Hello,

We hire out farm machinery from 40 depots and want our own crop-spraying drone: a battery multirotor that a farmer can collect, fly and bring back. We would take 1,000 a year. Our hirers are not careful people. Machines get dropped onto stubble, knocked about in vans and hosed down with chemical still on them.

It must carry 16 kg of liquid and fly for 10 minutes with it, which is about what it takes to empty the tank through four of our stock 110-01 flat-fan tips at 3 bar. Take-off mass may not pass 45 kg, where our operating permit ends. It flies on the packs that we already own, two at a time: 22.2 V, 22 Ah, 228 x 90 x 76 mm, 2.6 kg each.

For the road it has to stand in a van bay of 1,250 x 1,150 mm, 700 mm high, without packs or parts lying loose. One person should get it from the van to ready within five minutes, without tools. The filling opening should be at least 90 mm clear, as hirers pour from cans.

It works outdoors and wet, from -20 to 50 °C. It should survive a 3 g landing with a full tank, and a 20 N sideways knock at any spray tip. A depot hand should be able to change a motor or a blade within 30 minutes with hand keys.

We are aiming at 8,000 euros each, without packs.

We understand that you have machining, sheet metal, welding and electronics assembly in house, and call on the usual outside firms for composites, forgings, castings, rubber, extrusions, stampings and every common kind of plastics moulding.

Regards,
Fleet purchasing

---

**1. What the load asks of the rotors**

I budget 20.7 kg for the machine with its packs. Aluminium plates and arm tubes may bring that to about 23.5 kg, so I size for 39.5 kg with 16 kg of spray.

At the permitted 45 kg, four rotors would each hover at 11.3 kg, six at 7.5 kg and eight at 5.6 kg. Four need 833 mm propellers for the disc area of six at 680 mm, and the loss of one drive tumbles the machine. Eight add two drives and two arms to the price. I take six.

The rotors stand on a radius of 814 mm, and so 814 mm apart. Propellers of 680 mm leave 134 mm between tips. I estimate 9.3 kg of lift each at 44.4 V and 11.7 kg on full packs, which is 1.4 to 1.8 times the weight. Both are to be tested.

The motor turns 100 rpm/V. Hovering takes about 5.3 kW, or 883 W a motor; at some 3,130 rpm that is 2.7 N m at most. Torque rises with thrust, so 11.7 kg needs up to 4.8 N m. The motor is rated at 3.5 and peaks at 6.5 N m, so it hovers within its rating and gives full thrust for seconds only. It drives directly, with no reducer, on two 6901 bearings.

**2. Getting 1.6 m between rotors into a van**

- Arms that drop down lose. The spray tips hang 300 mm below the arm and 434 mm beyond the hinge, so they would swing on a 528 mm arc. The arm stands only 490 mm up, and they would strike the ground.
- Arms that come off are loose parts, with plugs to foul.
- Arms that swing level, all the same way, win. At 114 degrees each lies in a clip on the next arm's root, and the rotors stand about 500 mm from the centre.

The blades fold too, as a straight one can reach 840 mm from the centre. An arm folds fully only once the next has begun to fold.

**3. A hinge whose wear can be taken up**

A lever latch would put the arm's bending on small pins, and their wear would show as rotor shake. Instead, the two hinge halves close into a round, and a ribbed sleeve screws over it. Its 4-degree cone has 6 mm left before the flange, which takes up 0.84 mm on the diameter. The M42 x 2 thread needs 13 turns, and an O-ring brakes it. The pivot stands 33 mm to one side, so power and signal leads run through the middle.

At full thrust a rotor lifts 115 N:

- Carbon outer tube, 35 x 32 mm, at the knuckle's end: 115 N x 364 mm / 1,268 mm³ = 33 MPa.
- Aluminium inner tube, 45 mm octagon with 2 mm wall, at the peg holes of the outer clamp: 115 N x 654 mm / 2,500 mm³ = 30 MPa.

**4. Where the price decides the material**

Carbon plates and carbon inner arms would save mass, but we have room below 45 kg. At 8,000 euros I use laser-cut aluminium plates and extruded inner tubes. Carbon is kept for plain bought tubes: outer arms, legs and skids.

Two 2.5 mm plates, 54 mm apart, clamp the arms between them. A single plate would have to bend; the pair works in push and pull.

**5. Tank, packs and landing**

The tank hangs between the legs under the centre, with the packs on top, so draining it hardly moves the balance. A tank at one end would pitch the machine as it empties. At 1,000 a year I choose rotation-moulded HDPE, 3 mm thick, over blow moulding with its dearer tools. Such mouldings stray by about 1 %, so all that is screwed to the tank has slots. A bead in each side scoop marks 16 L.

A 3 g landing puts 39.5 x 9.81 x 3 / 4 = 291 N on each leg. The legs splay 21 degrees, so at the socket's mouth the lever is 151 mm. That gives 44 N m on 464 mm³, or 95 MPa in a 22 x 19 mm carbon tube, with no help counted from the tank. Cross-shaped braces between the plates take the moment on.

In flight, 21 kg of spray and packs hangs on the legs, or 52 N each, and a pinch screw that worked loose would let a leg slide out. So an M3 bolt with a lock nut also crosses each socket and leg. It runs fore and aft, so that its 3.4 mm holes lie on the neutral line of the landing's bending and cost the tube under 1 % of its 464 mm³ there.

**6. Spray and electrics in one wet machine**

Four 110-01 tips pass 4 x 0.39 = 1.56 L/min at 3 bar, so 16 L lasts 10.3 minutes. A bought 5 L/min diaphragm pump sits under the tank, with a cage round its motor. Hoses of 8 mm climb the front legs, follow four arms and go down inside the rods, where crops cannot catch them.

The packs are in series at 44.4 V. Hovering takes 119 A through plugs rated at 150 A. A pack fuse would stop all six rotors, so the pack leads have none; they run in braided sleeves against chafing, bare only where they turn through the rubber grommets. Each motor controller lies in a finned cast pod under its rotor, in the wash.

The canopy overlaps the lower shell, rubber collars close the arm openings, split grommets close round the leads, and two holes drain the floor.

**7. Blades that fold and stay on**

Each blade turns on a headed steel pin held at both ends. A blade of about 60 g pulls roughly 1.6 kN at 4,170 rpm. The pin's hexagon head is shut into the yoke by the motor, so it can neither turn nor drop out. Blades are moulded in glass-filled nylon and paired by mass.

**8. Making**

- Die-cast aluminium, machined where it fits: hinge halves, pods, tube clamps, leg sockets, tees, yokes. All repeat 4 to 24 times per machine, which pays for dies. They need draft and even walls.
- Injection moulding: shells, blades, sleeves, clips, rod flanges, caps.
- Laser-cut sheet, folded only for the cage and the cap's tether: plates, deck, tray, brackets.
- Sawn aluminium sections: inner tubes, braces, tank clamps, lead holders, rods.
- Stamped or cold-headed: hub plates, seals, gaskets, blade pins.
- Bought: motors, controllers, avionics, pump, nozzles, carbon tubes, plugs.

**9. Assembly and service**

1. Fit lower clamps, power board and leads to the lower plate; add the lower shell.
2. Lay in the inner arms; close with upper clamps, braces and ring plate.
3. Fit sockets, legs and skids.
4. Dress the tank on the bench; screw it between the legs, and pinch its clamps last.
5. Add outer arms, clips and sleeves, then pods, rods and hoses.
6. Plug in, fit the deck, close the canopy, fit the blades.

A motor comes out after its rotor, six pod screws, one plug and its own four screws. A blade comes off after the hub's two post screws and two pin screws.

**10. Check against the brief**

- 16 kg of liquid: lift ratio 1.4 to 1.8 by estimate; to be tested.
- 10 minutes: 977 Wh / 5.3 kW = 11.1 minutes to flat packs. The load falls as it sprays, but the reserve is thin, and the resized drives may eat into it; to be tested with them.
- 45 kg: not shown yet. The heavier estimate is 39.5 kg, but the resized drives, arm fuses and sleeve sensors must still be added to it; to be weighed.
- Van bay of 1,250 x 1,150 x 700 mm: met, about 1,100 x 1,000 x 603 mm folded.
- Owner's packs and tips: met in size; the packs must be given our 150 A plugs and lead sleeves, and their discharge limit must be checked against 119 A in hover and more in climbs.
- Filling opening of at least 90 mm: met, 104 mm.
- Five minutes without tools: no tools needed; time to be tested.
- 3 g landing: legs reckoned undrilled; drilled legs, skids, tees, sockets, clamps and tank to be tested.
- 20 N at a tip: 37 MPa at the rod's slot; nozzle clamp, flange, pod threads and the pod's grip on its arm to be tested.
- Wet, -20 to 50 °C: to be tested.
- Chemical, stubble and van knocks: not shown. You must tell us the chemicals and the drop height; then shells, seals and plastics are to be soaked, and whole machines hosed, dropped onto stubble and, folded, knocked about in a van.
- 30-minute repairs: to be tested.
- 8,000 euros: not costed; parts, tools and assembly must be priced before release. Aluminium plates and inner arms, shared castings and bought drives serve it.

Weak spots of the model as it stands:

- With a full tank it cannot be relied on to hold height after a drive fails: four rotors at 9.3 kg lift 37 kg. Before release, blades and motors must be resized so that four can land it at 44.4 V, each lifting more than a quarter of the resized machine (now 39.5 / 4 = 9.9 kg) with a margin for steering; this may cost mass and flight time, and the landing must be tested, as four cannot hold the heading.
- No fuse can cut the rotors, and the pack plugs pass 150 A for seconds in a climb. Before release, each arm must be fused against a short, at a rating that carries the resized drive's peak current, and the pack plugs must be tested for heat in repeated climbs.
- Nothing senses a lock sleeve that was left loose; the pilot must check all six. Before release, a sensor on each hinge must keep the motors from starting until its sleeve is tight, new or worn.
- The blade's neck, at an estimated 35 MPa at full throttle before the resizing, needs a warm, wet endurance test in its final size.

design.py (build123d, millimetres) builds the pieces and their assembly, and ends with product, the parts list, where each made piece names the folder of its shop programs. Its other words: bodies: what moves as one, the first standing still; joins: how the copies of a body hold; joints: a tree, each at 0 in the pose drawn; stops: copies that meet at the end of a range; cables: drawn only; order: each copy with the way it comes from, and how far; show: about six seconds of the product at work; slings: cloth or cord fast to two bodies; limbs: a latch, tab or flap that bends as part of its piece; yearly: how many are made in a year; spec: the ratings, loads, sizes and flows of such a product; drives: what moves each axis; tools: tool points with their payload; balances: it walks, flies, swims or balances. Part 1 of 4:

FILE: design.py
"""Six-rotor folding crop sprayer. The nose points to +y; arms count anticlockwise from the right one."""

import functools
import math

from build123d import *


# Airframe
ROTOR_R = 814
ARM_Z = 490
ARMS = range(6)
SPRAY_ARMS = (0, 1, 2, 3)
PROP_ANGLES = (120, 102, 44, 85, 108, 100)
DRAFT, SHUT_OFF = 1, 3  # the second where a die's halves shut on each other
PRESS, BEARING_PRESS = 0.12, 0.01  # interference on the diameter
BEARING_SLIP = 0.02  # play of a motor's upper bearing in its post, filled with retaining compound

PLATE = 2.5
PLATE_R, PLATE_HALF, PLATE_BAY = 170, 37, 175  # to an arm's edge, half that edge, to a bay's edge
CLAMP_W, CLAMP_H, CLAMP_T, CLAMP_EAR, CLAMP_GAP = 50, 27, 8, 14, 0.4
CLAMP_RS, CLAMP_BOLT, CLAMP_SCREW, PEG_HOLE = (108, 160), 29.5, 20, 6
LOWER_Z, RING_Z = ARM_Z - CLAMP_H - PLATE, ARM_Z + CLAMP_H
STANDOFF, CLINCH_M3, CLINCH_M4 = 10, 4.2, 5.4  # length with the plate; holes of the self-clinching parts
DECK, DECK_Z = 1.5, RING_Z + STANDOFF
DECK_HOLES = [(x, y) for x in (-72, 72) for y in (-42, 42)]
BOARD, BOARD_R, BOARD_Z = 2, 74, LOWER_Z + STANDOFF
BOARD_HOLES = [(x, y) for x in (-60, 60) for y in (-35, 35)]
SOCKET_R, LEAD_X, LEAD_HOLE, OUTLET_Y, SIGNAL_R = 62, 38, 6, 66, 20  # arm sockets, battery pads, small outlets, signal plugs

# Shells
WALL = 2.5
CORNER, RIB_ROOT = WALL / 2, 0.6  # inside radii between walls, and at the foot of a rib
FACE_R, FACE_HALF = 184, 33  # the flat that each arm leaves by
BAY_R, BAY_HALF, NOSE_Y = 183, 40, 218
LEAN = 3
CREASE_Z, FLOOR_Z, FLOOR_IN = 443, 425, 24
TIER_Z, TIER_SLOPE = 530, 0.7
ROOF, SHOULDER, SPINE = (0, 0, 557, 550), (60, 5, 563, 280), (-7, 12, 584, 350)  # crowns: x, y, top, radius; the spine's two halves meet in a crease
SPINE_PLAN = [(56, -200), (112, -5), (108, 95), (46, 230)]
SHOULDER_PLAN = [(30, -150), (88, -150), (152, -10), (148, 60), (118, 155), (30, 155)]
TOWERS = [(x, y) for x in (-42, 42) for y in (-128, 128)]
PORT_W, PORT_L, PORT_AT = 40, 10, -160.5  # the service port in the tail's chamfer, seen from below
RIM_SCREW_Z, TAIL_LAMP_Z = 496.5, 475
COLLAR_D, COLLAR_NECK, COLLAR_T = 62, 54, 6
SLOT_X, WINDOW_Y, GROMMET, WHIP_AT = 120, 108, 40, (149, 32)
LEAD_D, LEAD_Y, THIN_LEAD_Y = 8, 6, 13  # 6 AWG; where the leads pass the floor
WELL_L, WELL_W, WELL_OUT, NOTCH_Z, DRAIN_Y = 70, 45, 5, 450, 146  # each leg comes out of a closed well

# Arms; the hinge's sizes run from its pivot
TUBE_AF, TUBE_CORNER, TUBE_WALL, TUBE_FROM = 45, 10.5, 2, 96
FOLD_R, PIVOT_Y, FOLDED, FOLD = 380, 33, 114, 115  # it lies in its clip one degree before its stop
ROOT_FROM, ROOT_SEAT, ROOT_END, ROOT_AF, ROOT_BORE, ROOT_PART, ROOT_DRAFT = -76, 2, 6, 50, 45.4, -12, 0.6
EAR_IN, EAR_OUT, EAR_Y, BARREL_R = 22.5, 27.5, 42, 6.5
TOP_SCREWS, SIDE_SCREWS, PLUG_X = (-66, -26), (-58, -26), -46
CONE_D, CONE_END, CONE_ANGLE = 48.8, 42, 4
BUTT, KNUCKLE_BORE, PIVOT_REAM = ROOT_END + 0.2, 35.2, 6.03
LEAD_IN, PIVOT_MOUTH = 0.8, 6.8
TUBE_PINS, TUBE_PIN_D, TUBE_PIN_L = (24, 34), 4, 6  # they clock the carbon tube in the knuckle
FLANGE_END, KNUCKLE_END, LOCK_THREAD, LOCK_PITCH, LOCK_FROM = 13, 70, 42, 2, 47  # M42 x 2
RELIEF_D, RELIEF_W, BRAKE_CORD = 39, 4, 2.65  # an O-ring in the thread's relief brakes the sleeve
SLEEVE_FROM, SLEEVE_END, SLEEVE_THREAD, SLEEVE_TRAVEL = 19, 81, 57, 26
CLIP_HALF, CLIP_W, CLIP_RIM, CLIP_JAW, CLIP_MOUTH, CLIP_SET = 22.2, 10, 3.6, 2.5, 33.4, FOLDED + 30  # set, it stands square to the folded arm
CLIP_Z, CLIP_WAVE = CLIP_HALF - EAR_IN - 0.08, 2 * (EAR_IN - CLIP_HALF + 0.08)  # its barrel lies on the lower ear, and a wave washer fills the rest
CARBON_D, CARBON_WALL = 35, 1.5
HOSE_CLIP_R, TIE_R, MAST_R, PUCK_Z = 600, 236, 298, 588

# Drive pods, from the motor's axis and the arm's
POD_R, POD_NOSE, POD_TOP, POD_BOTTOM, POD_FLOOR = 41, 53, 11, -20, 3
POD_SNOUT = [(14, -37), (POD_NOSE, -21), (POD_NOSE, 21), (14, 37)]
POD_CLAMP, POD_SEAT, POD_LUG, POD_SHIM = -100, -44, 7, 6
POD_PEG, POD_PEG_HOLE = -72, 5.1  # a peg in each half clocks the pod on its tube
POD_WEB, POD_WEB_HALF, POD_WEB_T = (-52, -30), 23.5, 3  # the land on which the gasket runs on to the tube
POD_DRAINS, POD_DRAIN_D = [(-34.5, 0), (40, 0)], 2.5  # at both ends of the floor
PHASE_X, PHASE_SLOT = 28, 12.4  # the motor's leads leave its base here
BROW = ((41.5, POD_TOP), (POD_NOSE, 4))  # the slope over the lamp
POD_SCREWS = [(x, s * y) for x, y in ((-93, 25), (-55, 25), (22, 38)) for s in (-1, 1)]
MOTOR_SCREWS = [(x, y) for x in (-16, 16) for y in (-16, 16)]
BELL_D, BELL_TOP, BEARING_ZS = 80, 45, (11, 33.5)
HUB_SCREWS, HUB_POSTS = [(x, y) for x in (-7, 7) for y in (-9, 9)], [(-11, 0), (11, 0)]
BLADE_PIVOT, HUB_BASE, HUB_PAD, HUB_PLATE_Z, HUB_PLATE, HUB_PLATE_W = 28, 4, 52, 63, 3, 20
BLADE_BORE, BLADE_PIN, BLADE_PIN_L, BLADE_PIN_TAP = 8, 7.9, 18.5, 10  # the pin stands 0.2 proud of the plate, so that its screw seats on it
PIN_HEAD_AF, PIN_HEAD_H, PIN_SEAT_Z, PIN_MOUTH = 11, 2.4, BELL_TOP + 2.7, 8.8  # its head lies in a pocket under the yoke
HUB_PLATE_HOLE = BLADE_BORE + 0.1
WASHER, WAVE, EYE_D, EYE_PAD = 1, 0.8, 23, 14  # nylon washers, and a wave washer as fitted
BLADE_Z = (HUB_PAD + HUB_PLATE_Z - WAVE) / 2
# The blade is 680 across; its pitch of 420 lifts 11.7 kg at 4,170 rpm on full packs, and 9.3 kg at 3,720 rpm on 44.4 V
# Rows: radius, leading edge, trailing edge, thickness, degrees of pitch
BLADE_ROWS = [(BLADE_PIVOT, 10.5, -10.5, 5.9, 0), (35, 11.2, -11.2, 5.9, 0), (41, 11.5, -11.5, 6.1, 0), (58, 16, -20, 6.1, 10), (79, 21, -34, 5.4, 19), (102, 23, -37, 4.6, 23), (150, 22, -32, 4.2, 22),
              (220, 18, -25, 3.4, 17), (290, 14, -18, 2.6, 13), (325, 12, -14, 2.2, 11.5), (336, 9, -11, 2, 11), (340, 4, -7, 1.8, 11)]

# Spray rods, down from the arm's axis
ROD_D, ROD_WALL, ROD_TOP, ROD_END, ROD_HOLE, ROD_SLOT, ROD_SLOT_W, ROD_SOCKET = 18, 1, -36, -226, -104, 40, 10, -81
ROD_FLOOR, ROD_WEB = ROD_TOP + 1, 3  # the rod stops where the socket's round corner begins
ROD_SCREWS = [(x, y) for x in (-12, 12) for y in (-12, 12)]
VALVE_Z, NOZZLE_SEAT, NOZZLE_TIP = -243, -282, -300

# Landing gear; places on a leg run up from the skid's axis
LEG_D, LEG_ANGLE, LEG_Y, LEG_FROM = 22, 21, 76, 23
SKID_D, SKID_X, SKID_END, FOAM_D, FOAM_BORE = 20, 296, 296, 45, 19
SKID_Z = FOAM_D / 2
LEG_TOP = (LOWER_Z - SKID_Z) / math.cos(math.radians(LEG_ANGLE))
LEG_TOP_X = SKID_X - LEG_TOP * math.sin(math.radians(LEG_ANGLE))
SOCKET_DEEP, SOCKET_SEAT, SOCKET_FLANGE, SOCKET_PINCH, SOCKET_EAR = 48, 10, 5, (-18, -41), 4.95
SOCKET_SCREWS = [(x, y) for x in (-14.5, 14.5) for y in (-14.5, 14.5)]
SOCKET_BORE = LEG_D  # bored H7 for the ground leg, which the pinch screw grips and a bolt crosses
SOCKET_BOLT, SOCKET_FLAT = 42, 13.1  # the bolt's place down the leg, just below the shell's floor; its spot-faced seats, from the leg's axis
SOCKET_W, BRACE_EYE, BRACE_WEB = 41, 8, 2
TEE_H, TEE_HALF, TEE_SEAT, TEE_WALL = 46, 19, 5.4, 2.5
TEE_SCREWS = [(-18, 38), (18, 38), (0, 16.5)]
TANK_CLAMP_S, HOLDER_S, BAND = 258, 358, 34
BAND_FOOT, BAND_EAR, BAND_SLIT, BAND_SCREW, BAND_PITCH, FOOT_SCREW = 24, 4, 2, 18.5, 8, 20
BULLET_X, BULLET_D = 23, 11

# Tank, with its inserts, filler, sump and all that is screwed to it
TANK_WALL, TANK_ROUND, BELT_Z = 3, 12, 222
INSERT_HEAD, INSERT_FLANGE, INSERT_DEEP = 1.5, 12, 9  # M4, screwed into blind pockets
INSERT_HOLE, INSERT_THREAD, INSERT_PITCH = 6.4, 8, 2  # the outside thread cuts 0.8 a side into the pocket's wall, several times what a moulding strays
FLOAT_W, FLOAT_L, TRAY_FLOAT_L = 5, 8, 10  # slots for the tank's screws: they take the 1% by which a moulding's pitches stray, and its growth in the heat
KEEL_Z, KEEL_TILT = 132, 6
TROUGH_Z, TROUGH_HALF, TROUGH_END = 289, 96, 148
FILLER_Y, FILLER_Z, FILLER_TILT = 270, 312, 9
BACK_Y, BACK_TILT, FRONT_Y, FRONT_TILT = -208, 17, 252, 10
FILLER_HOLE, NECK_THREAD, NECK_PITCH, NECK_BORE, NECK_H, CAP_D, CAP_FROM, CAP_H = 104, 120, 3, 108, 30, 136, 7, 36
CAP_BEAD = 52  # the radius of the ring on its top
FULL_Z, FULL_MARK = 268, 30  # a bead in each scoop marks 16 L, the most that it may take off with
SUMP_Y, SUMP_HOLE, SUMP_THREAD, SUMP_PITCH, SUMP_BORE, SUMP_H = 96, 24, 48, 2, 38, 20
OUTLET_THREAD, OUTLET_PITCH = 13.157, 1.337  # G1/4
TRAY, TRAY_HOLES = 1.5, [(x, y) for x in (-30, 30) for y in (-122, 128)]
TRAY_BOSS = 3  # the tray stands on four bosses, and the straps pass under it
TRAY_Z = TROUGH_Z + TRAY_BOSS + INSERT_HEAD
STRAP_YS, STRAP_W, STRAP_T, STRAP_SLOTS, STRAP_SLOT_W = (-66, 70), 28, 2, (67, 81), 4
PACK_W, PACK_L, PACK_H, PACK_Y, PACK_PAD = 90, 228, 76, 4, 2.5  # 6S 22 Ah
RADAR_HOLES = [(x, y) for x in (-40, 40) for y in (14, 58)]
CAMERA_HOLES, CAMERA_SCREWS = [(-38, -28), (38, -28)], [(-20, -72), (20, -72)]
CAGE_W, CAGE_H, CAGE_L, CAGE_Y, CAGE_T = 114, 80, 76, -102, 1.5
CAGE_HOLES = [(x, CAGE_Y + y) for x in (-44, 44) for y in (-22, 22)]
PUMP_HOLES, PUMP_DROP = [(x, y) for x in (-44, 44) for y in (-52, -4)], 34
PORT_X, PORT_Y, PORT_END, PUSH_IN = 58, -28, -2, 12


def tan(degrees):
    return math.tan(math.radians(degrees))


def turned(points, degrees):
    c, s = math.cos(math.radians(degrees)), math.sin(math.radians(degrees))
    return [(x * c - y * s, x * s + y * c) for x, y in points]


# From a clip's pivot to the axis of the folded arm before it
CLIP_REACH = PIVOT_Y + turned([tuple(Vector(turned([(FOLD_R, -PIVOT_Y)], 60)[0]) - Vector(FOLD_R, PIVOT_Y))[:2]], -FOLDED)[0][1]


def both_sides(half):
    """An outline from its right half, anticlockwise."""
    return [*half, *((-x, y) for x, y in reversed(half) if x)]


def inset(outline, by):
    """An anticlockwise outline with every side moved inward."""
    out = []
    for a, b, c in zip(outline[-1:] + outline[:-1], outline, outline[1:] + outline[:1]):
        m, n = (Vector(p[1] - q[1], q[0] - p[0]).normalized() for p, q in ((a, b), (b, c)))
        corner = Vector(b) + (m + n) * (by / (1 + m.dot(n)))
        out.append((corner.X, corner.Y))
    return out


def faceted(outline, levels):
    """A solid with flat facets through levels (z, inset) of one outline."""
    return Solid.make_loft([Wire.make_polygon([(x, y, z) for x, y in inset(outline, by)]) for z, by in levels], ruled=True)


def planar(solid):
    """The same solid, with true planes for its facets."""
    return Solid(Shell([Face(Wire.make_polygon([edge @ 0 for edge in face.outer_wire().order_edges()])) for face in solid.faces()]))


def creases(part, least=3, hollow=None):
    """The edges at which two faces meet at more than that angle: all of them, or only the hollow or only the proud ones."""
    beside, found = {}, []
    for face in part.faces():
        for edge in face.edges():
            beside.setdefault(edge, []).append(face)
    for edge, faces in beside.items():
        if len(faces) == 2 and edge.length > 0.001:
            a, b = (face.normal_at(edge @ 0.5) for face in faces)
            if a.get_angle(b) > least and hollow in (None, a.cross(b).dot(edge % 0.5) < 0):
                found.append(edge)
    return ShapeList(found)


def section_of(points):
    """A half section (radius, height) to revolve about z."""
    return Face(Wire.make_polygon([(r, 0, z) for r, z in points]))


def section_along(points):
    """A half section (x, radius) to revolve about x."""
    return Face(Wire.make_polygon([(x, r, 0) for x, r in points]))


def rod(d, start, end):
    way = Vector(end) - Vector(start)
    return Solid.make_cylinder(d / 2, way.length, Plane(start, z_dir=way))


def cone(d0, d1, start, end):
    way = Vector(end) - Vector(start)
    return Solid.make_cone(d0 / 2, d1 / 2, way.length, Plane(start, z_dir=way))


def block(x0, x1, y0, y1, z0, z1):
    return Solid.make_box(x1 - x0, y1 - y0, z1 - z0, Plane((x0, y0, z0)))


def octagon(across, corner):
    with BuildSketch() as sketch:
        RegularPolygon(across / 2, 8, major_radius=False, rotation=22.5)
        fillet(sketch.vertices(), corner)
    return sketch.sketch


def facing(origin, way, x_dir=None):
    """A place whose z points that way."""
    return Plane(origin, x_dir=x_dir, z_dir=way).location


# Places
DOWN = Rot(180, 0, 0)
ARM = [Location((0, 0, ARM_Z), (0, 0, 60 * k)) for k in ARMS]
HINGE = [arm * Pos(FOLD_R, 0, 0) for arm in ARM]
POD = [arm * Pos(ROTOR_R, 0, 0) for arm in ARM]
ROTOR = [pod * Rot(0, 0, angle - 60 * k) for k, (pod, angle) in enumerate(zip(POD, PROP_ANGLES))]
BLADE = [[rotor * Rot(0, 0, turn) * Pos(BLADE_PIVOT, 0, BLADE_Z) for turn in (0, 180)] for rotor in ROTOR]
CORNERS = [(1, -1), (-1, -1), (1, 1), (-1, 1)]  # the rear legs first
LEG = [Pos(sx * SKID_X, sy * LEG_Y, SKID_Z) * Rot(0, 0, 90 - 90 * sx) * Rot(0, -LEG_ANGLE, 0) for sx, sy in CORNERS]
TANK_CLAMP = [leg * Pos(0, 0, TANK_CLAMP_S) * Rot(90 + 90 * sx * sy, 0, 0) for leg, (sx, sy) in zip(LEG, CORNERS)]
HOLDER = [leg * Pos(0, 0, HOLDER_S) for leg in LEG[:2]]
KEEL = Location((0, 0, KEEL_Z), (-KEEL_TILT, 0, 0))
FILLER = Location((0, FILLER_Y, FILLER_Z), (-FILLER_TILT, 0, 0))
BACK = Location((0, BACK_Y, BELT_Z - 10), (90 - BACK_TILT, 0, 0))
FRONT = Pos(0, FRONT_Y, BELT_Z) * Rot(0, 0, 180) * Rot(90 + FRONT_TILT, 0, 0)
SUMP = KEEL * Pos(0, SUMP_Y, 0) * DOWN
LEG_TOPS = [(sx * LEG_TOP_X, sy * LEG_Y) for sx, sy in CORNERS]
SOCKET_HOLES = [(x + dx, y + dy) for x, y in LEG_TOPS for dx, dy in SOCKET_SCREWS]
CLAMP_HOLES = [p for k in ARMS for p in turned([(r, s * CLAMP_SCREW) for r in CLAMP_RS for s in (-1, 1)], 60 * k)]
# Each insert stands on the tank's skin, z outward
INSERTS = [*(clamp * Pos(-BAND_FOOT - INSERT_HEAD, FOOT_SCREW, z) * Rot(0, 90, 0) for clamp in TANK_CLAMP for z in (-BAND_PITCH, BAND_PITCH)),
           *(BACK * Pos(x, y, 0) for x, y in RADAR_HOLES),
           *(FRONT * Pos(x, y, 0) for x, y in CAMERA_HOLES),
           *(KEEL * Pos(x, y, 0) * DOWN for x, y in CAGE_HOLES + PUMP_HOLES),
           *(Pos(x, y, TROUGH_Z + TRAY_BOSS) for x, y in TRAY_HOLES)]


# ---- Centre body

def arm_face(k):
    return turned([(FACE_R, -FACE_HALF), (FACE_R, FACE_HALF)], 60 * k)


def bay(angle):
    return turned([(BAY_R, -BAY_HALF), (BAY_R, BAY_HALF)], angle)


BODY_PLAN = both_sides([*arm_face(5), *bay(-30), *arm_face(0), *bay(30), *arm_face(1), (0, NOSE_Y)])
NOSE_FLANK = (Vector(arm_face(1)[1]), Vector(0, NOSE_Y))


def rim_places():
    """The canopy's seven screws: each on the seam's outline, z outward."""
    a, b = NOSE_FLANK
    spot, out = a + (b - a) * 0.55, Vector(b.Y - a.Y, a.X - b.X).normalized()
    flats = [((0, arm_face(5)[0][1]), (0, -1)), *((turned([(BAY_R, aside)], t)[0], turned([(1, 0)], t)[0]) for t, aside in ((-30, 4), (30, -4), (150, 4), (210, -4))),
             *(((s * spot.X, spot.Y), (s * out.X, out.Y)) for s in (1, -1))]
    return [facing((*at, ARM_Z), (*way, 0), (-way[1], way[0], 0)) for at, way in flats]


RIM = rim_places()
RIM_SCREW = [rim * Rot(-LEAN, 0, 0) * Pos(0, RIM_SCREW_Z - ARM_Z, 0) for rim in RIM]
TAIL_LAMP = RIM[0] * Rot(LEAN, 0, 0) * Pos(0, TAIL_LAMP_Z - ARM_Z, 0)


def crown(x, y, top, radius, wall):
    return Solid.make_sphere(radius - wall, Plane((x, y, top - radius), x_dir=(0, 0, -1), z_dir=(1, 0, 0)))


def tier(plan, wall):
    step = wall * math.hypot(1, TIER_SLOPE)
    return faceted(plan, [(z, (z - TIER_Z) * TIER_SLOPE + step) for z in (505, 590)])


@functools.cache
def canopy_body(wall=0.0):
    """The canopy's skin, or the room that wall inside it."""
    with BuildPart() as body:
        add(crown(*ROOF, wall) & block(-230, 230, -230, 230, ARM_Z - 5, 600))
        spine = crown(*SPINE, wall) & tier(both_sides(SPINE_PLAN), wall) & block(0, 230, -260, 260, ARM_Z, 600)
        add([spine, spine.mirror(Plane.YZ)])
        shoulder = crown(*SHOULDER, wall) & tier(SHOULDER_PLAN, wall)
        add([shoulder, shoulder.mirror(Plane.YZ)])
        add(faceted(BODY_PLAN, [(z, wall + (z - ARM_Z) * tan(LEAN)) for z in (ARM_Z - bool(wall), 600)]), mode=Mode.INTERSECT)
    return body.part


def arm_openings():
    return [arm * rod(COLLAR_NECK, (FACE_R - 12, 0, 0), (FACE_R + 5, 0, 0)) for arm in ARM]


def canopy_room():
    with BuildPart() as room:
        add(canopy_body(WALL))
        fillet(creases(room.part, hollow=False).filter_by(lambda e: e.center().Z > ARM_Z), CORNER)
    return room.part


def make_canopy(drilled=True):
    with BuildPart() as canopy:
        add(canopy_body())
        fillet(creases(canopy.part, 25, hollow=True), CORNER)  # the feet of the spine and the shoulders
        add(canopy_room(), mode=Mode.SUBTRACT)
        add(faceted(BODY_PLAN, [(ARM_Z - 1, 1.15), (ARM_Z + 3.2, 1.4)]), mode=Mode.SUBTRACT)  # rebate for the lower shell's lip
        add(arm_openings(), mode=Mode.SUBTRACT)
        if drilled:
            add([at * rod(2.5, (0, 0, 1), (0, 0, -4)) for at in RIM_SCREW], mode=Mode.SUBTRACT)
    return canopy.part


def tub_body(wall=0.0):
    """The lower shell's skin, or the room that wall inside it."""
    crease, slope = (ARM_Z - CREASE_Z) * tan(LEAN), (FLOOR_IN - 2.5) / (CREASE_Z - FLOOR_Z)
    rise = wall * (math.hypot(1, slope) - 1) / (slope - tan(LEAN))
    top = ARM_Z + (5 if wall else 0)
    return faceted(BODY_PLAN, [(FLOOR_Z + wall, crease + slope * (CREASE_Z - FLOOR_Z - wall) + wall * math.hypot(1, slope)),
                               (CREASE_Z + rise, crease + wall - rise * tan(LEAN)), (top, wall - (top - ARM_Z) * tan(LEAN))])


def tower(x, y, wall=0.0):
    return cone(19 - 2 * wall, 15 - 2 * wall, (x, y, FLOOR_Z + (-1 if wall else 1)), (x, y, LOWER_Z - wall))


@functools.cache
def rim_tab():
    """Stands up inside the canopy's wall for a screw; y is up and z outward."""
    with BuildPart() as tab:
        with BuildSketch(Plane.YZ):
            Polygon((-47.5, -5.7), (11, -5.1), (11, -3.15), (0, -2.55), (0, -2), (-47.5, -4), align=None)
        extrude(amount=8, both=True)
        with BuildSketch():
            Polygon((-7, -53), (7, -53), (5.5, 12), (-5.5, 12), align=None)
        extrude(amount=-8, mode=Mode.INTERSECT)
        with BuildPart():  # rib that gives the screw two diameters of bite
            with BuildSketch(Plane.YZ):
                Polygon((-50.5, -8.9), (10.5, -8.2), (10.5, -4.5), (-46.5, -4.5), align=None)
            extrude(amount=3, both=True)
            with BuildSketch():
                Polygon((-2.8, -53), (2.8, -53), (2.1, 12), (-2.1, 12), align=None)
            extrude(amount=-10, mode=Mode.INTERSECT)
        with BuildSketch(Plane.YZ):  # the strip of wall that it blends into
            Polygon(*((y, y * tan(LEAN) - WALL + z) for y, z in ((-47.2, 0.02), (-0.2, 0.02), (-0.2, 1.2), (-47.2, 1.2))), align=None)
        extrude(amount=9, both=True)
        fillet(creases(tab.part, hollow=True).filter_by(lambda e: e.length > 20), RIB_ROOT)
    return tab.part


def leg_wells(high, wall=0.0):
    """The room round each leg's socket, or that with its wall."""
    with BuildPart() as wells:
        with BuildSketch(Plane.XY.offset(FLOOR_Z - 1)):
            with Locations([(x + math.copysign(WELL_OUT, x), y) for x, y in LEG_TOPS]):
                RectangleRounded(WELL_L + 2 * wall, WELL_W + 2 * wall, 8 + wall)
        extrude(amount=high - FLOOR_Z + 1, taper=2)
    return wells.part


def service_port(grown=0.0, high=CREASE_Z + 1):
    with BuildPart() as port:
        with BuildSketch(Plane.XY.offset(FLOOR_Z - 4)):
            with Locations((0, PORT_AT)):
                RectangleRounded(PORT_W + 2 * grown, PORT_L + 2 * grown, 3 + grown)
        extrude(amount=high - FLOOR_Z + 4)
    return port.part


@functools.cache
def tub_room():
    """The room inside the lower shell, round its wells and towers, with every corner rounded."""
    with BuildPart() as room:
        add(planar(tub_body(WALL + CORNER)))
        add(leg_wells(LOWER_Z + CORNER, WALL + CORNER), mode=Mode.SUBTRACT)
        offset(amount=CORNER, kind=Kind.ARC)
        add([tower(*at) for at in TOWERS], mode=Mode.SUBTRACT)
        fillet(creases(room.part, 45, hollow=False).filter_by(lambda e: e.center().Z < CREASE_Z), CORNER)
    return room.part


def floor_openings():
    """All that is hollow from below. The wells end against the lower plate, which shuts them."""
    skirt = WALL + (ARM_Z - NOTCH_Z) * tan(LEAN)
    with BuildPart() as openings:
        add(leg_wells(LOWER_Z - WALL))
        add([block(-200, 200, -200, 200, FLOOR_Z - 2, NOTCH_Z) + planar(faceted(BODY_PLAN, [(NOTCH_Z - 1, skirt), (LOWER_Z, skirt + 0.2)]))], mode=Mode.INTERSECT)
        add([tower(*at, WALL) for at in TOWERS])
        fillet(creases(openings.part, hollow=False).filter_by(lambda e: e.center().Z > NOTCH_Z + 1), CORNER)
        with BuildSketch(Plane.XY.offset(LOWER_Z)):
            with Locations([(x - math.copysign(2, x), y) for x, y in LEG_TOPS]):
                RectangleRounded(SOCKET_W + 8, SOCKET_W + 0.6, 5)
        extrude(amount=-WALL - CORNER, taper=-DRAFT)
        add([rod(3, (0, y, FLOOR_Z - 1), (0, y, FLOOR_Z + WALL)) for y in (DRAIN_Y, -DRAIN_Y)])  # drains
        add([rod(GROMMET, (x, 0, FLOOR_Z - 1), (x, 0, FLOOR_Z + WALL)) for x in (SLOT_X, -SLOT_X)])
        add([rod(3.4, (x, y, LOWER_Z - 4), (x, y, LOWER_Z)) for x, y in TOWERS])
        add([rod(6.4, (s * WHIP_AT[0], WHIP_AT[1], FLOOR_Z - 1), (s * WHIP_AT[0], WHIP_AT[1], FLOOR_Z + WALL)) for s in (1, -1)])  # SMA bulkheads
        add(service_port() - tub_body(WALL))
    return openings.part


def make_lower_shell(drilled=True):
    with BuildPart() as shell:
        add(tub_body())
        add(faceted(BODY_PLAN, [(ARM_Z, 1.3), (ARM_Z + 2.9, 1.5)]))  # lip that sheds water
        add(tub_room(), mode=Mode.SUBTRACT)
        add([rim * rim_tab() for rim in RIM])
        add([*arm_openings(), floor_openings()], mode=Mode.SUBTRACT)
        if drilled:
            add([at * rod(1.7, (0, 0, 0), (0, 0, -11)) for at in RIM_SCREW], mode=Mode.SUBTRACT)
            add(TAIL_LAMP * rod(8, (0, 0, 1), (0, 0, -8)), mode=Mode.SUBTRACT)
    return shell.part


def plate_outline(bay_r, bay_half):
    points = [p for k in ARMS for p in (*turned([(PLATE_R, -PLATE_HALF), (PLATE_R, PLATE_HALF)], 60 * k), *turned([(bay_r, -bay_half), (bay_r, bay_half)], 60 * k + 30))]
    with BuildSketch() as outline:
        Polygon(*points, align=None)
        fillet(outline.vertices(), 6)
    return outline.sketch


def make_lower_plate(drilled=True):
    with BuildPart() as plate:
        with BuildSketch():
            add(plate_outline(PLATE_BAY, 36))
            with BuildSketch(mode=Mode.SUBTRACT):  # the tail's flat wall
                with Locations((0, -PLATE_BAY)):
                    Rectangle(140, 14)
            with Locations(*CLAMP_HOLES, *SOCKET_HOLES):
                Circle(2.25, mode=Mode.SUBTRACT)
            for rim in RIM[:5]:  # the shell's ribs pass here
                out = rim.z_axis.direction
                with Locations((rim.position.X, rim.position.Y)):
                    SlotOverall(21, 8, rotation=math.degrees(math.atan2(out.Y, out.X)), mode=Mode.SUBTRACT)
            with Locations((LEAD_X, 0), (-LEAD_X, 0), (0, WINDOW_Y)):
                Circle(GROMMET / 2, mode=Mode.SUBTRACT)
            with Locations((0, -WINDOW_Y)):
                RectangleRounded(52, 52, 10, mode=Mode.SUBTRACT)
            with PolarLocations(134, 6):
                RectangleRounded(30, 40, 8, mode=Mode.SUBTRACT)
            if drilled:
                with Locations(*BOARD_HOLES, *TOWERS):
                    Circle(CLINCH_M3 / 2, mode=Mode.SUBTRACT)
        extrude(amount=PLATE)
    return plate.part


def make_ring_plate(drilled=True):
    with BuildPart() as plate:
        with BuildSketch():
            add(plate_outline(152, 28))
            with Locations(*LEG_TOPS):  # ears over the leg braces
                RectangleRounded(SOCKET_W, SOCKET_W, 6)
            with BuildSketch(mode=Mode.SUBTRACT) as opening:
                Polygon(*both_sides([(34, -96), (72, -20), (72, 20), (34, 96)]), align=None)
                fillet(opening.vertices(), 10)
            with Locations(*CLAMP_HOLES, *SOCKET_HOLES):
                Circle(2.25, mode=Mode.SUBTRACT)
            if drilled:
                with Locations(*DECK_HOLES):
                    Circle(CLINCH_M3 / 2, mode=Mode.SUBTRACT)
        extrude(amount=PLATE)
    return plate.part


def make_deck():
    with BuildPart() as deck:
        with BuildSketch() as outline:
            Polygon(*both_sides([(36, -92), (82, -48), (82, 48), (36, 92)]), align=None)
            fillet(outline.vertices(), 8)
            with Locations(*DECK_HOLES):
                Circle(1.7, mode=Mode.SUBTRACT)
            with GridLocations(18, 0, 2, 1), GridLocations(110, 0, 2, 1):
                SlotOverall(48, 8, rotation=90, mode=Mode.SUBTRACT)
            SlotOverall(64, 26, mode=Mode.SUBTRACT)
        extrude(amount=DECK)
    return deck.part


def clamp_seat():
    """Half the tube; beside its upright flats the seat leans, as the die's halves shut there."""
    half, flat = TUBE_AF / 2, TUBE_AF / 2 * tan(22.5)
    with BuildSketch(Plane.YZ) as seat:
        Polygon(*both_sides([(half + flat * tan(SHUT_OFF), 0), (half, flat), (flat, half)]), align=None)
        fillet(seat.vertices().filter_by(lambda v: v.Y > 1), TUBE_CORNER)
    return seat.sketch


def make_root_clamp(holes=None):
    """One casting, drilled for the upper half and tapped for the lower; its peg locks the tube endwise."""
    with BuildPart() as clamp:
        with BuildSketch(Plane.XY.offset(CLAMP_GAP)):
            RectangleRounded(CLAMP_T, CLAMP_W + 1, 1.5)
        extrude(amount=CLAMP_H - CLAMP_GAP, taper=0.6)
        with BuildSketch(Plane.XY.offset(CLAMP_GAP)):
            SlotCenterToCenter(2 * CLAMP_BOLT, 9, rotation=90)
        extrude(amount=CLAMP_EAR - CLAMP_GAP, taper=DRAFT)
        extrude(clamp_seat(), CLAMP_T, both=True, mode=Mode.SUBTRACT)
        add(cone(PEG_HOLE - 0.2, PEG_HOLE - 0.35, (0, 0, TUBE_AF / 2), (0, 0, TUBE_AF / 2 - TUBE_WALL)))
        if holes:
            add([rod(holes[0], (0, y, 0), (0, y, holes[1])) for y in (CLAMP_BOLT, -CLAMP_BOLT)], mode=Mode.SUBTRACT)
            add([rod(4, (0, y, CLAMP_H), (0, y, CLAMP_H - 10)) for y in (CLAMP_SCREW, -CLAMP_SCREW)], mode=Mode.SUBTRACT)
    return clamp.part


def brace_section():
    with BuildSketch() as section:
        for angle in (45, -45):
            Rectangle(2 * Vector(SOCKET_SCREWS[0]).length, BRACE_WEB, rotation=angle)
        with Locations(*SOCKET_SCREWS):
            Circle(BRACE_EYE / 2)
        fillet(section.vertices().filter_by(lambda v: math.hypot(v.X, v.Y) < 2 * BRACE_WEB), 2)
        with Locations(*SOCKET_SCREWS):
            Circle(2.25, mode=Mode.SUBTRACT)
    return section.sketch


def make_leg_brace():
    """Stands between the plates over a leg's socket, and turns the leg's moment into a push and a pull along them"""
    with BuildPart() as brace:
        extrude(brace_section(), 2 * CLAMP_H)
    return brace.part


def make_collar():
    with BuildPart() as collar:
        revolve(section_of([(0, -6), (COLLAR_NECK / 2 - 0.6, -6), (COLLAR_NECK / 2, -5), (COLLAR_NECK / 2, 0), (COLLAR_D / 2, 0), (COLLAR_D / 2, 3), (COLLAR_D / 2 - 3, COLLAR_T), (0, COLLAR_T)]), Axis.Z)
        extrude(octagon(TUBE_AF - 0.6, TUBE_CORNER), COLLAR_T, both=True, mode=Mode.SUBTRACT)
    return collar.part


def make_power_board():
    with BuildPart() as board:
        with BuildSketch():
            RegularPolygon(BOARD_R, 6, major_radius=False, rotation=30)
            with Locations(*BOARD_HOLES):
                Circle(1.6, mode=Mode.SUBTRACT)
            with PolarLocations(SOCKET_R, 6), GridLocations(0, 7.2, 1, 2):  # XT60 pins
                Circle(2.25, mode=Mode.SUBTRACT)
            with GridLocations(5, 2 * OUTLET_Y, 2, 2):  # XT30 pins
                Circle(1.35, mode=Mode.SUBTRACT)
            with Locations((LEAD_X, -LEAD_Y), (-LEAD_X, LEAD_Y)):
                Circle(LEAD_HOLE / 2, mode=Mode.SUBTRACT)
        extrude(amount=BOARD)
    return board.part


# ---- Arms

TUBE_LENGTH = FOLD_R + ROOT_SEAT - TUBE_FROM
CARBON_LENGTH = ROTOR_R + POD_SEAT - FOLD_R - FLANGE_END
ROOT_DROP = (ROOT_BORE - TUBE_AF) / 2  # the socket lies low, so that the top screws clamp solid
ROOT_HOLES = [*((x, (0, 0, 1)) for x in TOP_SCREWS), *((x, (0, s, 0)) for s in (1, -1) for x in SIDE_SCREWS)]


def root_skin(x):
    """From the arm's axis to the root's drafted flat."""
    return ROOT_AF / 2 + (x - ROOT_FROM) * tan(ROOT_DRAFT)


def cone_r(x):
    return CONE_D / 2 - (x - ROOT_END) * tan(CONE_ANGLE)


def ear_face(x):
    return EAR_OUT - abs(x - ROOT_PART) * tan(ROOT_DRAFT)


def make_inner_tube():
    """Built from the hinge's pivot inward."""
    with BuildPart() as tube:
        with BuildSketch(Plane.YZ.offset(ROOT_SEAT)):
            add(octagon(TUBE_AF, TUBE_CORNER))
            add(octagon(TUBE_AF - 2 * TUBE_WALL, TUBE_CORNER - TUBE_WALL), mode=Mode.SUBTRACT)
        extrude(amount=-TUBE_LENGTH)
        add([rod(CLINCH_M4, (x, 0, 0), Vector(x, 0, 0) + Vector(way) * 30) for x, way in ROOT_HOLES], mode=Mode.SUBTRACT)
        add([rod(PEG_HOLE, (r - FOLD_R, 0, -30), (r - FOLD_R, 0, 30)) for r in CLAMP_RS], mode=Mode.SUBTRACT)
        add(rod(9, (PLUG_X, 0, 0), (PLUG_X, 0, 30)), mode=Mode.SUBTRACT)
    return tube.part


def split_side(reach=40):
    """The tongue's side of the leaning face on which the two hinge halves shut, and the two halves of the knuckle's die."""
    with BuildPart() as side:
        with BuildSketch():
            Polygon((ROOT_END - 20, 20 * tan(SHUT_OFF)), (ROOT_END - 20, -reach), (CONE_END + 0.3, -reach), (CONE_END + 0.3, (ROOT_END - CONE_END - 0.3) * tan(SHUT_OFF)), align=None)
        extrude(amount=reach, both=True)
    return side.part


def hinge_ears():
    lift = lambda x: abs(x - ROOT_PART) * tan(ROOT_DRAFT)
    stations = (ROOT_PART - 3, ROOT_PART, ROOT_END)
    with BuildPart() as ears:
        with BuildSketch(Plane.XZ):
            Polygon(*((x, EAR_IN + lift(x)) for x in stations), *((x, EAR_OUT - lift(x)) for x in reversed(stations)), align=None)
        extrude(amount=EAR_Y + 1, both=True)
        mirror(about=Plane.XY)
        with BuildSketch() as plan:
            edge = [(ROOT_PART - 3, EAR_Y - 0.2), (ROOT_PART, EAR_Y), (ROOT_END, EAR_Y - 2)]
            Polygon(*((x, -y) for x, y in edge), *reversed(edge), align=None)
            fillet(plan.vertices().group_by(Axis.X)[-1], 5)
        extrude(amount=EAR_OUT + 1, both=True, mode=Mode.INTERSECT)
        ramp = Plane.YZ * faceted([(EAR_Y - 4.5, EAR_IN - 0.2), (EAR_Y + 2, EAR_IN - 0.2), (EAR_Y + 2, EAR_IN + 2)], [(-BARREL_R, 0), (ROOT_END + 1, -0.15)])  # lead-in for the knuckle
        add([ramp, ramp.mirror(Plane.XY)], mode=Mode.SUBTRACT)
    return ears.part


def cored_socket():
    """The root's socket before it is milled, with the lead-in for the tube."""
    mouth = Plane.YZ.offset(ROOT_FROM)
    with BuildPart() as socket:
        extrude(mouth * octagon(TUBE_AF - 0.4, TUBE_CORNER), ROOT_SEAT - ROOT_FROM, taper=0.8)
        extrude(mouth * Pos(0, -ROOT_DROP) * octagon(ROOT_BORE + 2 * LEAD_IN, TUBE_CORNER + LEAD_IN), 2, taper=45)
    return socket.part


def countersink(d, at, along):
    return cone(d + 1, d - 3, Vector(at) - Vector(along) * 0.5, Vector(at) + Vector(along) * 1.5)


def make_hinge_root(machined=True):
    widest = 2 * root_skin(ROOT_PART)
    parting = Plane.YZ.offset(ROOT_PART)
    stop = [(x, PIVOT_Y + y) for x, y in turned([(4, BARREL_R + 0.1), (11.5, BARREL_R + 0.1)], FOLD)]
    with BuildPart() as root:
        for end in (ROOT_FROM, ROOT_END):
            extrude(parting * octagon(widest, 13), end - ROOT_PART, taper=ROOT_DRAFT)
        add(Plane.YZ * faceted([(-17, -24), (17, -24), (17, 24), (-17, 24)], [(ROOT_PART - 3, 0.04), (ROOT_PART, 0), (ROOT_END, 0.2)]))  # props the ears
        add(hinge_ears())
        with BuildSketch():  # wall between the ears, on which the folded knuckle stops
            Polygon((ROOT_PART - 3, 12), (stop[0][0], 12), *stop, (ROOT_PART - 3, stop[1][1] - 0.2), align=None)
        extrude(amount=EAR_IN + 1, both=True)
        with BuildPart() as tongue:
            revolve(section_along([(ROOT_END, CARBON_D / 2 + 0.2), (CONE_END, CARBON_D / 2 + 0.8), (CONE_END, cone_r(CONE_END)), (ROOT_END, cone_r(ROOT_END))]), Axis.X)
            add(split_side(), mode=Mode.INTERSECT)
        add(cone(33, 32.6, (ROOT_END + 1, 0, 0), (ROOT_SEAT - 1, 0, 0)), mode=Mode.SUBTRACT)
        add(cone(CARBON_D, 32, (ROOT_END, 0, 0), (ROOT_END - 1.5, 0, 0)), mode=Mode.SUBTRACT)  # the cables bend over this edge
        add(cored_socket(), mode=Mode.SUBTRACT)
        if machined:
            extrude(Plane.YZ.offset(ROOT_FROM) * Pos(0, -ROOT_DROP) * octagon(ROOT_BORE, TUBE_CORNER), ROOT_SEAT - ROOT_FROM, mode=Mode.SUBTRACT)
            add([rod(4.5, (x, 0, 0), Vector(x, 0, 0) + Vector(way) * 30) for x, way in ROOT_HOLES], mode=Mode.SUBTRACT)
            add(rod(9, (PLUG_X, 0, 0), (PLUG_X, 0, 30)), mode=Mode.SUBTRACT)
            add([rod(d, (0, y, -30), (0, y, 30)) for d, y in ((PIVOT_REAM, PIVOT_Y), (4.2, -PIVOT_Y))], mode=Mode.SUBTRACT)
            add(countersink(PIVOT_MOUTH, (0, PIVOT_Y, ear_face(0)), (0, 0, -1)), mode=Mode.SUBTRACT)
    return root.part


def knuckle_outside(machined=True):
    """The half section's outer edge, from the far end back."""
    relief = RELIEF_D / 2
    if machined:
        end = [(KNUCKLE_END, relief), (KNUCKLE_END - 1.5, LOCK_THREAD / 2), (LOCK_FROM + RELIEF_W, LOCK_THREAD / 2), (LOCK_FROM + RELIEF_W, relief), (LOCK_FROM, relief)]
    else:
        end = [(KNUCKLE_END, cone_r(LOCK_FROM) - 0.22)]
    return [*end, (LOCK_FROM, cone_r(LOCK_FROM)), (FLANGE_END, cone_r(FLANGE_END)), (FLANGE_END, 24.5), (BUTT, 24.6)]


CORED_BORE = [(FLANGE_END, 16.75), (KNUCKLE_END, 17.3)]


def make_knuckle(machined=True):
    """The hinge's outer half: barrel, half cone, and the thread for the lock sleeve."""
    bore, back = KNUCKLE_BORE / 2, PIVOT_Y + BARREL_R
    inside = [(FLANGE_END, bore), (KNUCKLE_END - 0.5, bore), (KNUCKLE_END, bore + 0.5)] if machined else CORED_BORE
    with BuildPart() as knuckle:
        revolve(section_along([(BUTT, CARBON_D / 2), (BUTT + 1.2, 16.3), (FLANGE_END, 16.2), *inside, *knuckle_outside(machined)]), Axis.X)
        add(split_side(), mode=Mode.SUBTRACT)
        with BuildPart():
            with BuildSketch():
                with Locations((0, PIVOT_Y)):
                    Circle(BARREL_R)
                Polygon((0, PIVOT_Y - BARREL_R), (BUTT, PIVOT_Y - BARREL_R - 0.1), (BUTT, 8), (FLANGE_END, 8.1), (FLANGE_END, back), (BUTT, back + 0.1), (0, back), align=None)
            extrude(amount=EAR_IN, both=True)
            with BuildSketch(Plane.XZ):
                side = [(-BARREL_R - 1, EAR_IN - 0.2), (BUTT, EAR_IN - 0.05), (FLANGE_END, EAR_IN - 0.15)]
                Polygon(*((x, -z) for x, z in side), *reversed(side), align=None)
            extrude(amount=-50, mode=Mode.INTERSECT)
            add(rod(2 * bore + 2, (0, 0, 0), (FLANGE_END, 0, 0)), mode=Mode.SUBTRACT)
            with BuildSketch(Plane.XZ.offset(-PIVOT_Y)):  # cored between the two eyes
                Polygon((-BARREL_R - 1, -16), (BUTT, -15.7), (BUTT, 15.7), (-BARREL_R - 1, 16), align=None)
            extrude(amount=BARREL_R + 1, both=True, mode=Mode.SUBTRACT)
        if machined:
            add([rod(PIVOT_REAM, (0, PIVOT_Y, -30), (0, PIVOT_Y, 30)), *(rod(TUBE_PIN_D, (x, 0, 0), (x, 30, 0)) for x in TUBE_PINS)], mode=Mode.SUBTRACT)
            add(countersink(PIVOT_MOUTH, (0, PIVOT_Y, EAR_IN - 0.12), (0, 0, -1)), mode=Mode.SUBTRACT)
    return knuckle.part


def make_outer_tube():
    """Bought cut and drilled in one jig, so that its pins and pegs set the rotor's axis upright."""
    with BuildPart() as tube:
        add(Pos(FLANGE_END, 0, 0) * Rot(0, 90, 0) * make_tube(CARBON_D, CARBON_WALL, CARBON_LENGTH))
        add([rod(TUBE_PIN_D, (x, 0, 0), (x, CARBON_D, 0)) for x in TUBE_PINS], mode=Mode.SUBTRACT)
        add(Pos(ROTOR_R - FOLD_R + POD_PEG, 0, 0) * rod(POD_PEG_HOLE, (0, 0, -CARBON_D), (0, 0, CARBON_D)), mode=Mode.SUBTRACT)
    return tube.part


def make_lock_sleeve(machined=True):
    """Its cone wedges the tongue against the knuckle. The 6 mm left to the flange take up 0.84 on the diameter: scatter, swelling and wear."""
    if machined:
        end = [(SLEEVE_THREAD, LOCK_THREAD / 2), (SLEEVE_END, LOCK_THREAD / 2)]
    else:
        end = [(SLEEVE_THREAD, 19.7), (SLEEVE_END, 19.3)]
    inside = [(SLEEVE_FROM, cone_r(SLEEVE_FROM) + 0.6), (SLEEVE_FROM + 1, cone_r(SLEEVE_FROM + 1)), (CONE_END, cone_r(CONE_END)), (SLEEVE_THREAD, cone_r(CONE_END) - 0.15)]
    with BuildPart() as sleeve:
        revolve(section_along([*inside, *end, (SLEEVE_END, 23), (72, 23.3), (71, 24), (64, 24.2), (54, 25.6), (SLEEVE_FROM, 26.8)]), Axis.X)
        with BuildPart(mode=Mode.PRIVATE) as rib:
            with BuildSketch(Plane.XZ):
                Polygon((SLEEVE_FROM, 25.5), (59, 24), (59, 25), (52, 27.3), (SLEEVE_FROM, 28.2), align=None)
            extrude(amount=2, both=True)
            with BuildSketch():
                Polygon((SLEEVE_FROM, -1.8), (59, -1.3), (59, 1.3), (SLEEVE_FROM, 1.8), align=None)
            extrude(amount=30, mode=Mode.INTERSECT)
        add([Rot(15 * k, 0, 0) * rib.part for k in range(24)])
    return sleeve.part


def clip_slot():
    """Cores the clip's barrel out round its bolt, from the hidden side."""
    low, high = CLIP_Z - CLIP_HALF + CLIP_RIM, CLIP_Z + CLIP_HALF - CLIP_RIM
    return Rot(90, 0, 0) * faceted([(-2.3, low), (2.3, low), (2.3, high), (-2.3, high)], [(-CLIP_W, -0.2), (2.3, 0)])


def make_arm_clip(drilled=True):
    """Holds the neighbouring arm when folded; it lies along -x from its pivot. Swung out, its heel stops on the root."""
    jaw, half, rim, lip = CARBON_D / 2, CLIP_W / 2, CLIP_RIM, CLIP_MOUTH / 2
    flank = [(half, CLIP_HALF), (-14, CLIP_HALF), (-34, 16.5), (10 - CLIP_REACH, jaw), (-CLIP_REACH - 9, jaw + 1.5), (-CLIP_REACH - 17, jaw + 3)]
    hollow = [(-half, CLIP_HALF - rim), (-13, CLIP_HALF - rim), (-34, 13), (-CLIP_REACH, 15)]
    mouth = [(-CLIP_REACH - 4, lip), (-CLIP_REACH - 11, lip), (-CLIP_REACH - 18, jaw + 1)]
    whole = lambda edge: [(x, z + CLIP_Z * (x > -20)) for x, z in (*edge, *((x, -z) for x, z in reversed(edge)))]
    centre = lambda y: (-CLIP_REACH, 0, y)
    (heel_x, heel_y), = turned([(ROOT_END - 1, PIVOT_Y - root_skin(2 * ROOT_PART - ROOT_END + 1))], -CLIP_SET)
    with BuildPart() as flat:
        add(faceted(whole(flank), [(-half, 0.1), (0, 0), (half, 0.1)]))
        for side in (1, -1):
            add(faceted(whole(hollow), [(side * 1.5, 0.1), (side * (half + 1), 0)]), mode=Mode.SUBTRACT)
        add(faceted([(-23, -17), (-21, -17), (-21, 17), (-23, 17)], [(-half, 0.1), (0, 0), (half, 0.1)]))
        for near, far in ((-9, -4.5), (0, 0), (9, 4.5)):  # a fan of ribs
            add(faceted([(jaw - CLIP_REACH, far - 0.9), (1 - half, near - 0.9), (1 - half, near + 0.9), (jaw - CLIP_REACH, far + 0.9)], [(1 - half, 0.1), (0, 0), (half - 1, 0.1)]))
        for side in (1, -1):
            add(cone(2 * (jaw + CLIP_JAW), 2 * (jaw + CLIP_JAW) - 0.2, centre(0), centre(side * half)))
        for side in (1, -1):
            add(cone(CARBON_D, CARBON_D + 0.2, centre(0), centre(side * half)), mode=Mode.SUBTRACT)
        add(faceted(whole(mouth), [(-half - 1, -0.1), (0, 0), (half + 1, -0.1)]), mode=Mode.SUBTRACT)
        add(block(-CLIP_REACH - 25, -CLIP_REACH - 17, -16, 16, -CLIP_W, CLIP_W), mode=Mode.SUBTRACT)
    with BuildPart() as clip:
        add(Rot(90, 0, 0) * flat.part)
        with BuildSketch():
            with Locations((half, 0)):
                Rectangle(CLIP_W, 2 * CLIP_W)
            Circle(half - 0.1, mode=Mode.SUBTRACT)
        extrude(amount=CLIP_HALF + 1, both=True, mode=Mode.SUBTRACT)
        add(Rot(90, 0, 0) * faceted([(heel_x - 3.6, -8), (heel_x + 0.2, -8), (heel_x + 0.2, 8), (heel_x - 3.6, 8)], [(3, 0), (-heel_y, 0.2)]))
        add(clip_slot(), mode=Mode.SUBTRACT)
        if drilled:
            Hole(2.1)
    return clip.part


def make_hose_clip(drilled=True):
    """A slit ring on the carbon tube, with an eye beside its screw for the hose."""
    ears = [(-8.6, -27.3), (2.6, -27.3), (2.6, -16), (-3, -16), (-3, -22.7), (-8.6, -22.7)]
    with BuildPart() as clip:
        add(Plane.YZ * faceted(ears, [(-5, 0.1), (0, 0), (5, 0.1)]))
        for y, z, d in ((0, 0, CARBON_D + 4.4), (-12, -22.5, 13.2)):
            add([cone(d, d - 0.2, (0, y, z), (x, y, z)) for x in (5, -5)])
        for y, z, d in ((0, 0, CARBON_D), (-12, -22.5, 8.8)):
            add([cone(d, d + 0.12, (0, y, z), (x, y, z)) for x in (5, -5)], mode=Mode.SUBTRACT)
        add(Plane.YZ * faceted([(-0.6, -30), (0.6, -30), (0.6, -16), (-0.6, -16)], [(-6, -0.1), (0, 0), (6, -0.1)]), mode=Mode.SUBTRACT)
        if drilled:
            add([rod(2.5, (0, 0, -25), (0, 5, -25)), rod(1.7, (0, -10, -25), (0, 0, -25))], mode=Mode.SUBTRACT)
    return clip.part


MAST_FOOT_L, MAST_FOOT_W, MAST_FOOT_H = FOLD_R + TOP_SCREWS[0] - MAST_R, 14, 8  # its length between the holes
MAST_HEEL, MAST_STEP = 2.3, ROOT_FROM - TOP_SCREWS[0] + MAST_FOOT_L / 2

MAST_D, MAST_BORE, MAST_CROSS_Z, MAST_DISC, MAST_DISC_T = 8, 8.1, 3, 26, 2.5
PUCK_SCREWS = [(-9, 0), (9, 0)]


def make_mast_foot():
    """Lies on the right arm's root, under its first screw; its heel bears on the root's end, so that it can't swivel. z = 0 is its seat."""
    x = MAST_FOOT_L / 2
    with BuildPart() as foot:
        with BuildSketch(Plane.XY.offset(-MAST_HEEL)):
            RectangleRounded(MAST_FOOT_L + MAST_FOOT_W, MAST_FOOT_W, 3)
        extrude(amount=MAST_HEEL + MAST_FOOT_H)
        add(block(MAST_STEP, MAST_FOOT_L, -MAST_FOOT_W, MAST_FOOT_W, -MAST_HEEL, 0), mode=Mode.SUBTRACT)
        with Locations((x, 0, MAST_FOOT_H)):
            CounterBoreHole(2.25, 4.25, 4)
        with Locations((-x, 0, MAST_FOOT_H)):
            CounterSinkHole(MAST_BORE / 2, MAST_BORE / 2 + 0.5, counter_sink_angle=90)
        add(rod(3.4, (-x, -MAST_FOOT_W, MAST_CROSS_Z), (-x, MAST_FOOT_W, MAST_CROSS_Z)), mode=Mode.SUBTRACT)
    return foot.part


MAST_FOOT_Z = root_skin(TOP_SCREWS[0] + 7)
MAST_H = PUCK_Z - ARM_Z - MAST_FOOT_Z
MAST = [(0, -2), (MAST_D / 2 - 0.5, -2), (MAST_D / 2, -1.5), (MAST_D / 2, MAST_H - 7), (5.5, MAST_H - MAST_DISC_T), (MAST_DISC / 2, MAST_H - MAST_DISC_T), (MAST_DISC / 2, MAST_H), (0, MAST_H)]


def make_mast():
    """The cross screw in the foot and the two screws of the antenna keep the compass pointing forward."""
    with BuildPart() as mast:
        revolve(section_of(MAST), Axis.Z)
        add([rod(3, (0, -MAST_D, MAST_CROSS_Z), (0, MAST_D, MAST_CROSS_Z)), *(rod(3.4, (x, y, MAST_H), (x, y, MAST_H - MAST_DISC_T)) for x, y in PUCK_SCREWS)], mode=Mode.SUBTRACT)
    return mast.part


# ---- Drive pods

def pod_plan(wall=0.0):
    with BuildSketch() as plan:
        Circle(POD_R - wall)
        Polygon(*inset(POD_SNOUT, wall), align=None)
    return plan.sketch


def pod_web(start):
    with BuildSketch() as web:
        with Locations(((start + POD_WEB[1]) / 2, 0)):
            Rectangle(POD_WEB[1] - start, 2 * POD_WEB_HALF)
    return web.sketch


def pod_cup(side, height, wall=0.0):
    """The cup's skin, or the room that wall inside it; the upper one slopes down to the lamp."""
    (x0, z0), (x1, z1) = BROW
    with BuildPart() as cup:
        extrude(pod_plan(wall), side * height, taper=3)
        if side > 0:
            split(bisect_by=Plane((x0, 0, z0), z_dir=(z0 - z1, 0, x1 - x0)).offset(-wall), keep=Keep.BOTTOM)
    return cup.part


def pod_skin(side, height):
    """A cup with half the tube clamp and the lugs, still solid; side 1 is above the arm's axis."""
    outer = CARBON_D / 2 + 3
    with BuildPart() as skin:
        with BuildPart():
            ribs = [p for x in range(POD_CLAMP + 14, -58, 6) for p in ((x, outer), (x + 0.5, outer + 1.5), (x + 2.5, outer + 1.5), (x + 3, outer))]
            end, end_r = (POD_SEAT + 4, 10) if side > 0 else (POD_SEAT + 9, 16)  # the upper half keeps clear of the motor
            revolve(section_along([(POD_CLAMP, 0), (POD_CLAMP, outer + 1.5), (POD_CLAMP + 3, outer + 1.5), (POD_CLAMP + 3.5, outer), *ribs, (POD_SEAT + 1, outer), (end, end_r), (end, 0)]), Axis.X)
            split(bisect_by=Plane.XY, keep=Keep.TOP if side > 0 else Keep.BOTTOM)
            split(bisect_by=Plane((POD_CLAMP + 0.5, 0, 0), z_dir=(1, 0, -side * tan(0.6))))
        add(pod_cup(side, height))
        with BuildSketch():
            for x, y in POD_SCREWS:
                with Locations((x, y - math.copysign(3, y))):
                    SlotOverall(15, 9, rotation=90)
            with Locations((POD_SEAT + 2, 0)):
                Rectangle(10, 28)
        extrude(amount=side * (POD_LUG + (1.5 if side > 0 else 0)), taper=2)
        extrude(pod_web(POD_WEB[0]), side * POD_WEB_T, taper=2)
    return skin.part


def pod_half(side, height):
    with BuildPart() as half:
        add(pod_skin(side, height))
        add(pod_cup(side, height - POD_FLOOR, WALL), mode=Mode.SUBTRACT)
        revolve(section_along([(POD_CLAMP - 1, 0), (POD_CLAMP - 1, CARBON_D / 2), (POD_SEAT, CARBON_D / 2), (POD_SEAT + 0.4, 0)]), Axis.X, mode=Mode.SUBTRACT)
        add(rod(15, (POD_SEAT - 1, 0, 0), (-30, 0, 0)), mode=Mode.SUBTRACT)  # cable way
        add(cone(POD_PEG_HOLE - 0.05, POD_PEG_HOLE - 0.25, (POD_PEG, 0, side * (CARBON_D / 2 + 0.5)), (POD_PEG, 0, side * (CARBON_D / 2 - CARBON_WALL))))
        split(bisect_by=Plane.XY.offset(side * CLAMP_GAP), keep=Keep.TOP if side > 0 else Keep.BOTTOM)
    return half.part


def make_pod_top(drilled=True):
    with BuildPart() as top:
        add(pod_half(1, POD_TOP))
        add(cone(25, 24.6, (0, 0, POD_TOP - 4), (0, 0, POD_TOP + 1)), mode=Mode.SUBTRACT)
        with BuildSketch(Plane.XY.offset(POD_TOP - 4)):  # a keyhole, which the motor's plug passes on its leads
            with Locations((PHASE_X / 2, 0)):
                SlotCenterToCenter(PHASE_X, PHASE_SLOT)
        extrude(amount=5, taper=2, mode=Mode.SUBTRACT)
        add([cone(4.7, 4.5, (x, y, POD_TOP - 4), (x, y, POD_TOP + 1)) for x, y in MOTOR_SCREWS], mode=Mode.SUBTRACT)
        if drilled:
            add([rod(3, (x, y, -1), (x, y, POD_LUG + 3)) for x, y in POD_SCREWS], mode=Mode.SUBTRACT)
    return top.part


def make_pod_bottom(drilled=True):
    with BuildPart() as bottom:
        add(pod_half(-1, -POD_BOTTOM))
        with BuildSketch(Plane.XY.offset(POD_BOTTOM)):  # cooling fins under the controller
            for x in range(-30, 31, 6):
                reach = math.sqrt((POD_R - 4) ** 2 - x * x)
                if abs(x) > 21:
                    with Locations((x, 0)):
                        Rectangle(2.2, 2 * reach)
                else:
                    with Locations([(x, s * (reach + 21) / 2) for s in (1, -1)]):
                        Rectangle(2.2, reach - 21)
        extrude(amount=-4, taper=4)
        with BuildSketch(Plane.YZ.offset(POD_NOSE - 6)):  # the lamp's window
            Polygon((-17.4, 1), (-17, -13), (17, -13), (17.4, 1), align=None)
        extrude(amount=8, mode=Mode.SUBTRACT)
        with BuildSketch(Plane.XY.offset(POD_BOTTOM + POD_FLOOR)):  # the controller's bed
            RectangleRounded(38, 38, 5)
        extrude(amount=3, taper=5)
        if drilled:
            add([rod(3.4, (x, y, 1), (x, y, -POD_LUG - 1)) for x, y in POD_SCREWS], mode=Mode.SUBTRACT)
            add([rod(3, (x, y, POD_BOTTOM - 1), (x, y, POD_BOTTOM + 8)) for x, y in ROD_SCREWS], mode=Mode.SUBTRACT)
            add([rod(POD_DRAIN_D, (x, y, POD_BOTTOM), (x, y, POD_BOTTOM + POD_FLOOR)) for x, y in POD_DRAINS], mode=Mode.SUBTRACT)
    return bottom.part


POD_GASKET, POD_GASKET_BITE = 1.2, 0.3


def make_pod_gasket():
    """Seals between the cups; its two ends press on the end and the sides of the tube"""
    with BuildPart() as gasket:
        with BuildSketch():
            add([pod_plan(), pod_web(POD_WEB[0] + 2)])
            with Locations(*POD_SCREWS[-2:]):
                Circle(4.5)
            add(pod_plan(4), mode=Mode.SUBTRACT)
            with Locations(*POD_SCREWS[-2:]):
                Circle(POD_SHIM / 2, mode=Mode.SUBTRACT)
            with Locations((-POD_R, 0)):
                Rectangle(20, 16, mode=Mode.SUBTRACT)
            with Locations((POD_SEAT - POD_GASKET_BITE, 0)):
                Rectangle(20, CARBON_D - 2 * POD_GASKET_BITE, align=(Align.MAX, Align.CENTER), mode=Mode.SUBTRACT)
        extrude(amount=POD_GASKET)
    return gasket.part


HUB_PLAN = both_sides([(11, -15.5), (BLADE_PIVOT + 10, -8.5), (BLADE_PIVOT + 10, 8.5), (11, 15.5)])
HUB_PIVOTS = [(-BLADE_PIVOT, 0), (BLADE_PIVOT, 0)]


def pin_pocket():
    """Holds a pin's head against turning; the bell shuts it."""
    with BuildPart() as pocket:
        for z, play in ((BELL_TOP, 0.4), (PIN_SEAT_Z, 0.2)):
            with BuildSketch(Plane.XY.offset(z)) as outline:
                RegularPolygon(PIN_HEAD_AF / 2 + play, 6, major_radius=False)
                fillet(outline.vertices(), 0.9)
        loft()
    return pocket.part
